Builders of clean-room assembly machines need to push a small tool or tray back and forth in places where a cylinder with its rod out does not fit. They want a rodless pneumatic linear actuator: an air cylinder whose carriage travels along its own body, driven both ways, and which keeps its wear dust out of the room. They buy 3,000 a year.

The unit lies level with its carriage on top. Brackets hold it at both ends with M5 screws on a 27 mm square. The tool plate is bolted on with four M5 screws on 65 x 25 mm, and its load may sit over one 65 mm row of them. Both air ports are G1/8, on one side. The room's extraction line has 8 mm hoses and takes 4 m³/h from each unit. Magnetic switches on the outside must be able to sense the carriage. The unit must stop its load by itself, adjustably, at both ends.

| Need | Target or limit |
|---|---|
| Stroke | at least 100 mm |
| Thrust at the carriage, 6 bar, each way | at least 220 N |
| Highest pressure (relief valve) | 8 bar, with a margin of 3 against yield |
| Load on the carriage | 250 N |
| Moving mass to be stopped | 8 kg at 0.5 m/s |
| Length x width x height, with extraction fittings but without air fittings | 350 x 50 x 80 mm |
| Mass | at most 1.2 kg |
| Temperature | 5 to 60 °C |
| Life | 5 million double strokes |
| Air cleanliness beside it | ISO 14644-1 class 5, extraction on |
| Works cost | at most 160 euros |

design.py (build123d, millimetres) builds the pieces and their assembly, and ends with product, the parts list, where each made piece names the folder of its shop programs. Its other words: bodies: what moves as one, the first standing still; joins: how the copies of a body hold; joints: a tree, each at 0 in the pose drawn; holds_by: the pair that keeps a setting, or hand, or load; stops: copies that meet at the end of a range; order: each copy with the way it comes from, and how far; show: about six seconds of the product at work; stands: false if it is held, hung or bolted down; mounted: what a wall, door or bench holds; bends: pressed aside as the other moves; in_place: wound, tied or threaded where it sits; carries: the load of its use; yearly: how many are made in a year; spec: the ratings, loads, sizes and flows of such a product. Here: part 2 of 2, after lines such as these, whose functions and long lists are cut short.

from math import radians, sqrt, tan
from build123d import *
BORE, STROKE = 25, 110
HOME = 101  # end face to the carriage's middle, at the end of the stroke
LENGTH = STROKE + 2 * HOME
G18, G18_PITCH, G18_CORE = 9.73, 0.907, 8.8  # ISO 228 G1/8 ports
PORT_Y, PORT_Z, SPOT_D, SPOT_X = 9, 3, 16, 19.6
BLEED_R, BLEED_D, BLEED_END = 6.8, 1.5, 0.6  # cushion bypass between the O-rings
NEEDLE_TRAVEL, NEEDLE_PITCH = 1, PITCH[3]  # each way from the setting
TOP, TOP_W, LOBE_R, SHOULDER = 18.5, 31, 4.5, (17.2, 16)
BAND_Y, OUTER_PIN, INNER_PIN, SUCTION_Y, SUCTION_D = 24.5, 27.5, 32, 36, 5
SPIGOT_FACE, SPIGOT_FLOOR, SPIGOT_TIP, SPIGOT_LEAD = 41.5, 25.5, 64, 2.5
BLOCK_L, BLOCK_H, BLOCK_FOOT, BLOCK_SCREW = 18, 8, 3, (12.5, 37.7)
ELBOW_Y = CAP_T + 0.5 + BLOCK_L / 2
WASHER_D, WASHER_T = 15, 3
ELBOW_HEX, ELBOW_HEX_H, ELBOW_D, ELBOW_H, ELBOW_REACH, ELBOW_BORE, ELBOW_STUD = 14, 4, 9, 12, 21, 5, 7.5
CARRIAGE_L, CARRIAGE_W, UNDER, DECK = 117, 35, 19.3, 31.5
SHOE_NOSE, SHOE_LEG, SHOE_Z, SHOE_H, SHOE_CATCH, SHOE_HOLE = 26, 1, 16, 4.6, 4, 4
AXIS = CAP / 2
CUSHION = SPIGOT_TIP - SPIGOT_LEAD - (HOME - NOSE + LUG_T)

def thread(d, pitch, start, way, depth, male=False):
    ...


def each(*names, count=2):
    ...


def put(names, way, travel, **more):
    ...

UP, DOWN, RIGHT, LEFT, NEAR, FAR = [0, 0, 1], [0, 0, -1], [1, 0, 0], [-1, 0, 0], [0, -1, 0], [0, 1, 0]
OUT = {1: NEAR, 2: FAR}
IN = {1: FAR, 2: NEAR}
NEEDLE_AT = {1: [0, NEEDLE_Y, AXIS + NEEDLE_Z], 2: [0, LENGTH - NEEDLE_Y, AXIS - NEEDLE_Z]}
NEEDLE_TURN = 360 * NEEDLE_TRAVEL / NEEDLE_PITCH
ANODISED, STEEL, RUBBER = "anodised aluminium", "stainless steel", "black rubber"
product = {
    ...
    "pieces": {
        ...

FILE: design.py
        "Large O-ring": {"bought": "ORING 15x1.5", "material": "rubber NBR"},
        "Spigot O-ring": {"bought": "O-ring 20 x 2.5, NBR", "material": "rubber NBR", "finish": RUBBER, "grams": 0.4},
        "Needle O-ring": {"bought": "ORING 2.5x1", "material": "rubber NBR"},
        "Block screw": {"bought": "ISO4762 M3x10", "finish": STEEL},
        "Inner band screw": {"bought": "ISO4762 M2.5x6", "finish": STEEL},

        "Outer band screw": {"bought": "ISO7380 M2.5x6", "finish": STEEL},
        "End screw": {"bought": "ISO10642 M3x8", "finish": STEEL},
        "Top screw": {"bought": "ISO10642 M4x8", "finish": STEEL},
        "Side screw": {"bought": "low head socket screw DIN 7984 M4x6", "material": STEEL, "finish": STEEL, "grams": 1.3,
                       "threads": [thread(4, 0.7, [0, 0, 0], DOWN, 6, True)]},
        "Sealing ring": {"bought": "polyamide sealing ring G1/8, 10 x 15 x 3", "material": "PA6", "finish": "white plastic", "grams": 0.3},
        "Vacuum elbow": {"bought": "push-on elbow with hose nut, G1/8, 8 mm hose", "material": "PVDF", "finish": "white plastic", "grams": 7,
                         "threads": [thread(G18, G18_PITCH, [0, 0, 0], DOWN, ELBOW_STUD, True)]},
    },
    "bodies": {
        "frame": ["Barrel-1"],
        "carriage": ["Yoke-1", "Sensor magnet-1", "Magnet slug-1", "Magnet spacer-1", "Top plate-1",
                     *each("Guide ring", "Piston seal", "Cushion seal", "Guide shoe", "Side wiper", "End wiper", "Wiper spring",
                           "End piece", "Side wall", "Top screw"), *each("End screw", "Side screw", count=4)],
        **{f"needle {k}": [f"Cushion needle-{k}", f"Needle O-ring-{k}"] for k in OUT},
    },
    "joins": [join for k in OUT for join in (
        [f"Bumper-{k}", f"Cushion spigot-{k}", "press"], [f"Guide ring-{k}", "Yoke-1", "snap"], [f"Guide shoe-{k}", "Yoke-1", "snap"])],
    "joints": [
        {"name": "stroke", "type": "slide", "on": "frame", "moves": "carriage", "at": [0, HOME, AXIS], "axis": FAR,
         "range": [0, STROKE], "holds_by": "load"},  # no lock: air and seal friction keep the place
        *[{"name": f"cushion {k}", "type": "screw", "on": "frame", "moves": f"needle {k}", "at": NEEDLE_AT[k], "axis": RIGHT,
           "pitch": NEEDLE_PITCH, "range": [-NEEDLE_TURN, NEEDLE_TURN], "holds_by": [f"Needle O-ring-{k}", f"End cap-{k}"]} for k in OUT],
    ],
    "stops": [stop for k in OUT for stop in (
        {"joint": "stroke", "at": (k - 1) * STROKE, "between": [f"Guide ring-{k}", f"Bumper-{k}"]},
        {"joint": f"cushion {k}", "at": -NEEDLE_TURN, "between": [f"Cushion needle-{k}", f"End cap-{k}"]},
        {"joint": f"cushion {k}", "at": NEEDLE_TURN, "between": [f"Cushion needle-{k}", f"Needle retainer-{k}"]})],
    "bends": [*[["Inner band-1", part] for part in ("Yoke-1", *each("Guide ring", "Guide shoe", "Piston seal"))],
              *[["Outer band-1", part] for part in ("Yoke-1", *each("Guide shoe", "End wiper", "End piece", "Wiper spring"))]],
    "order": [
        {"put": ["Barrel-1"]},
        put(each("Magnetic strip", "Trim strip"), NEAR, LENGTH),
        {"group": "piston", "steps": [
            {"put": ["Yoke-1"]},
            put("Sensor magnet-1", NEAR, 70), put("Magnet slug-1", NEAR, 70), put("Magnet spacer-1", FAR, 70),
            *[put(f"{name}-{k}", OUT[k], travel) for k in OUT for name, travel in
              (("Guide shoe", 60), ("Guide ring", 50), ("Piston seal", 15), ("Cushion seal", 10))],
            put(each("Side wiper"), NEAR, CARRIAGE_L)]},
        # The inner band goes in with the piston, and the leading seal is fitted when its ring comes out at the far end
        put("@piston", NEAR, 150),
        {"put": ["Inner band-1"], "in_place": "threaded"},
        *[step for k in OUT for step in (
            {"group": f"spigot {k}", "steps": [
                {"put": [f"Cushion spigot-{k}"]}, put(f"Spigot O-ring-{k}", IN[k], 30), put(f"Bumper-{k}", IN[k], 30),
                put(f"Clamp nut-{k}", UP, 12)]},
            # A pin holds the band by its hole while the spigot goes in with its nut lying low
            put(f"@spigot {k}", OUT[k], 45), put(f"Inner band clamp-{k}", UP, 25), put(f"Inner band screw-{k}", UP, 25),
            {"group": f"needle {k}", "steps": [{"put": [f"Cushion needle-{k}"]}, put(f"Needle O-ring-{k}", RIGHT, 8)]},
            {"group": f"cap {k}", "steps": [
                {"put": [f"End cap-{k}"]}, put(f"@needle {k}", RIGHT, 20), put(f"Needle retainer-{k}", RIGHT, 5),
                put([f"Small O-ring-{k}", f"Large O-ring-{k}"], IN[k], 5)]},
            put(f"@cap {k}", OUT[k], 10),
            put(each("Cap screw", count=8)[4 * k - 4:4 * k], OUT[k], 40))],
        # Each band is clamped at the piston's end, drawn straight and clamped at the other; small screws get thread locker
        put("Outer band-1", UP, 20),
        put(each("Outer band clamp"), UP, 20), put(each("Outer band screw"), UP, 20),
        put(each("End wiper"), UP, 20), put(each("Wiper spring"), UP, 20), put(each("End piece"), UP, 20),
        *[put(each("End screw", count=4)[2 * k - 2:2 * k], OUT[k], 12) for k in OUT],
        put("Side wall-1", LEFT, 10), put(["Side screw-1", "Side screw-2"], LEFT, 10),
        put("Side wall-2", RIGHT, 10), put(["Side screw-3", "Side screw-4"], RIGHT, 10),
        put("Top plate-1", UP, 10), put(each("Top screw"), UP, 12),
        put(each("Block gasket"), UP, 20), put(each("Vacuum block"), UP, 20), put(each("Block screw", count=4), UP, 25),
        put(each("Sealing ring"), UP, 10), put(each("Vacuum elbow"), UP, 15),
    ],
    "show": [{"move": {"stroke": STROKE - CUSHION}, "seconds": 1.8, "steady": True}, {"move": {"stroke": STROKE}, "seconds": 1.2},
             {"move": {"stroke": CUSHION}, "seconds": 1.8, "steady": True}, {"move": {"stroke": 0}, "seconds": 1.2}],
    "carries": [{"on": ["Yoke-1"], "newtons": 300}],  # the load is bolted to the yoke, through the top plate
    "stands": False,
    "mounted": each("Cap screw", count=8),  # the machine's brackets are screwed into their heads
    "spec": {
        "size": [None, LENGTH, None],
        "grams": 1000,
        "mates": [*[[cap, "G1/8"] for cap in each("End cap")], *[[screw, "M5"] for screw in each("Cap screw", count=8)]],
        "work": [{"drive": "stroke", "by": "fluid", "out": "stroke", "travel": STROKE, "newtons": 250, "rated": 294}],  # at 6 bar
        "loads": [{"in": name, "bar": 8} for name in ("Barrel-1", "End cap-1", "Cushion spigot-1")],
        "flows": [
            {"of": "air", "bar": 8, "in": [SPOT_X - 2, PORT_Y, AXIS + PORT_Z], "out": [0, SPIGOT_TIP + 4, AXIS], "bore": 4},
            {"of": "air", "bar": 8, "in": [SPOT_X - 2, LENGTH - PORT_Y, AXIS - PORT_Z], "out": [0, 2 * HOME, AXIS], "bore": 4},
            {"of": "air", "bar": 8, "in": [0, INNER_PIN, AXIS - BLEED_R], "out": [SPOT_X - 2, PORT_Y, AXIS + PORT_Z], "bore": 0.5,
             "open": {"cushion 1": NEEDLE_TURN}, "shut": {"cushion 1": -NEEDLE_TURN}},
            *[{"of": "air", "bar": 0, "in": [0, slot, AXIS + SHOE_Z], "out": [0, hose, AXIS + TOP + BLOCK_H + WASHER_T + ELBOW_H], "bore": 3}
              for slot, hose in ((SPIGOT_FACE, ELBOW_Y - ELBOW_REACH + 2), (LENGTH - SPIGOT_FACE, LENGTH - ELBOW_Y + ELBOW_REACH - 2))]],
    },
}
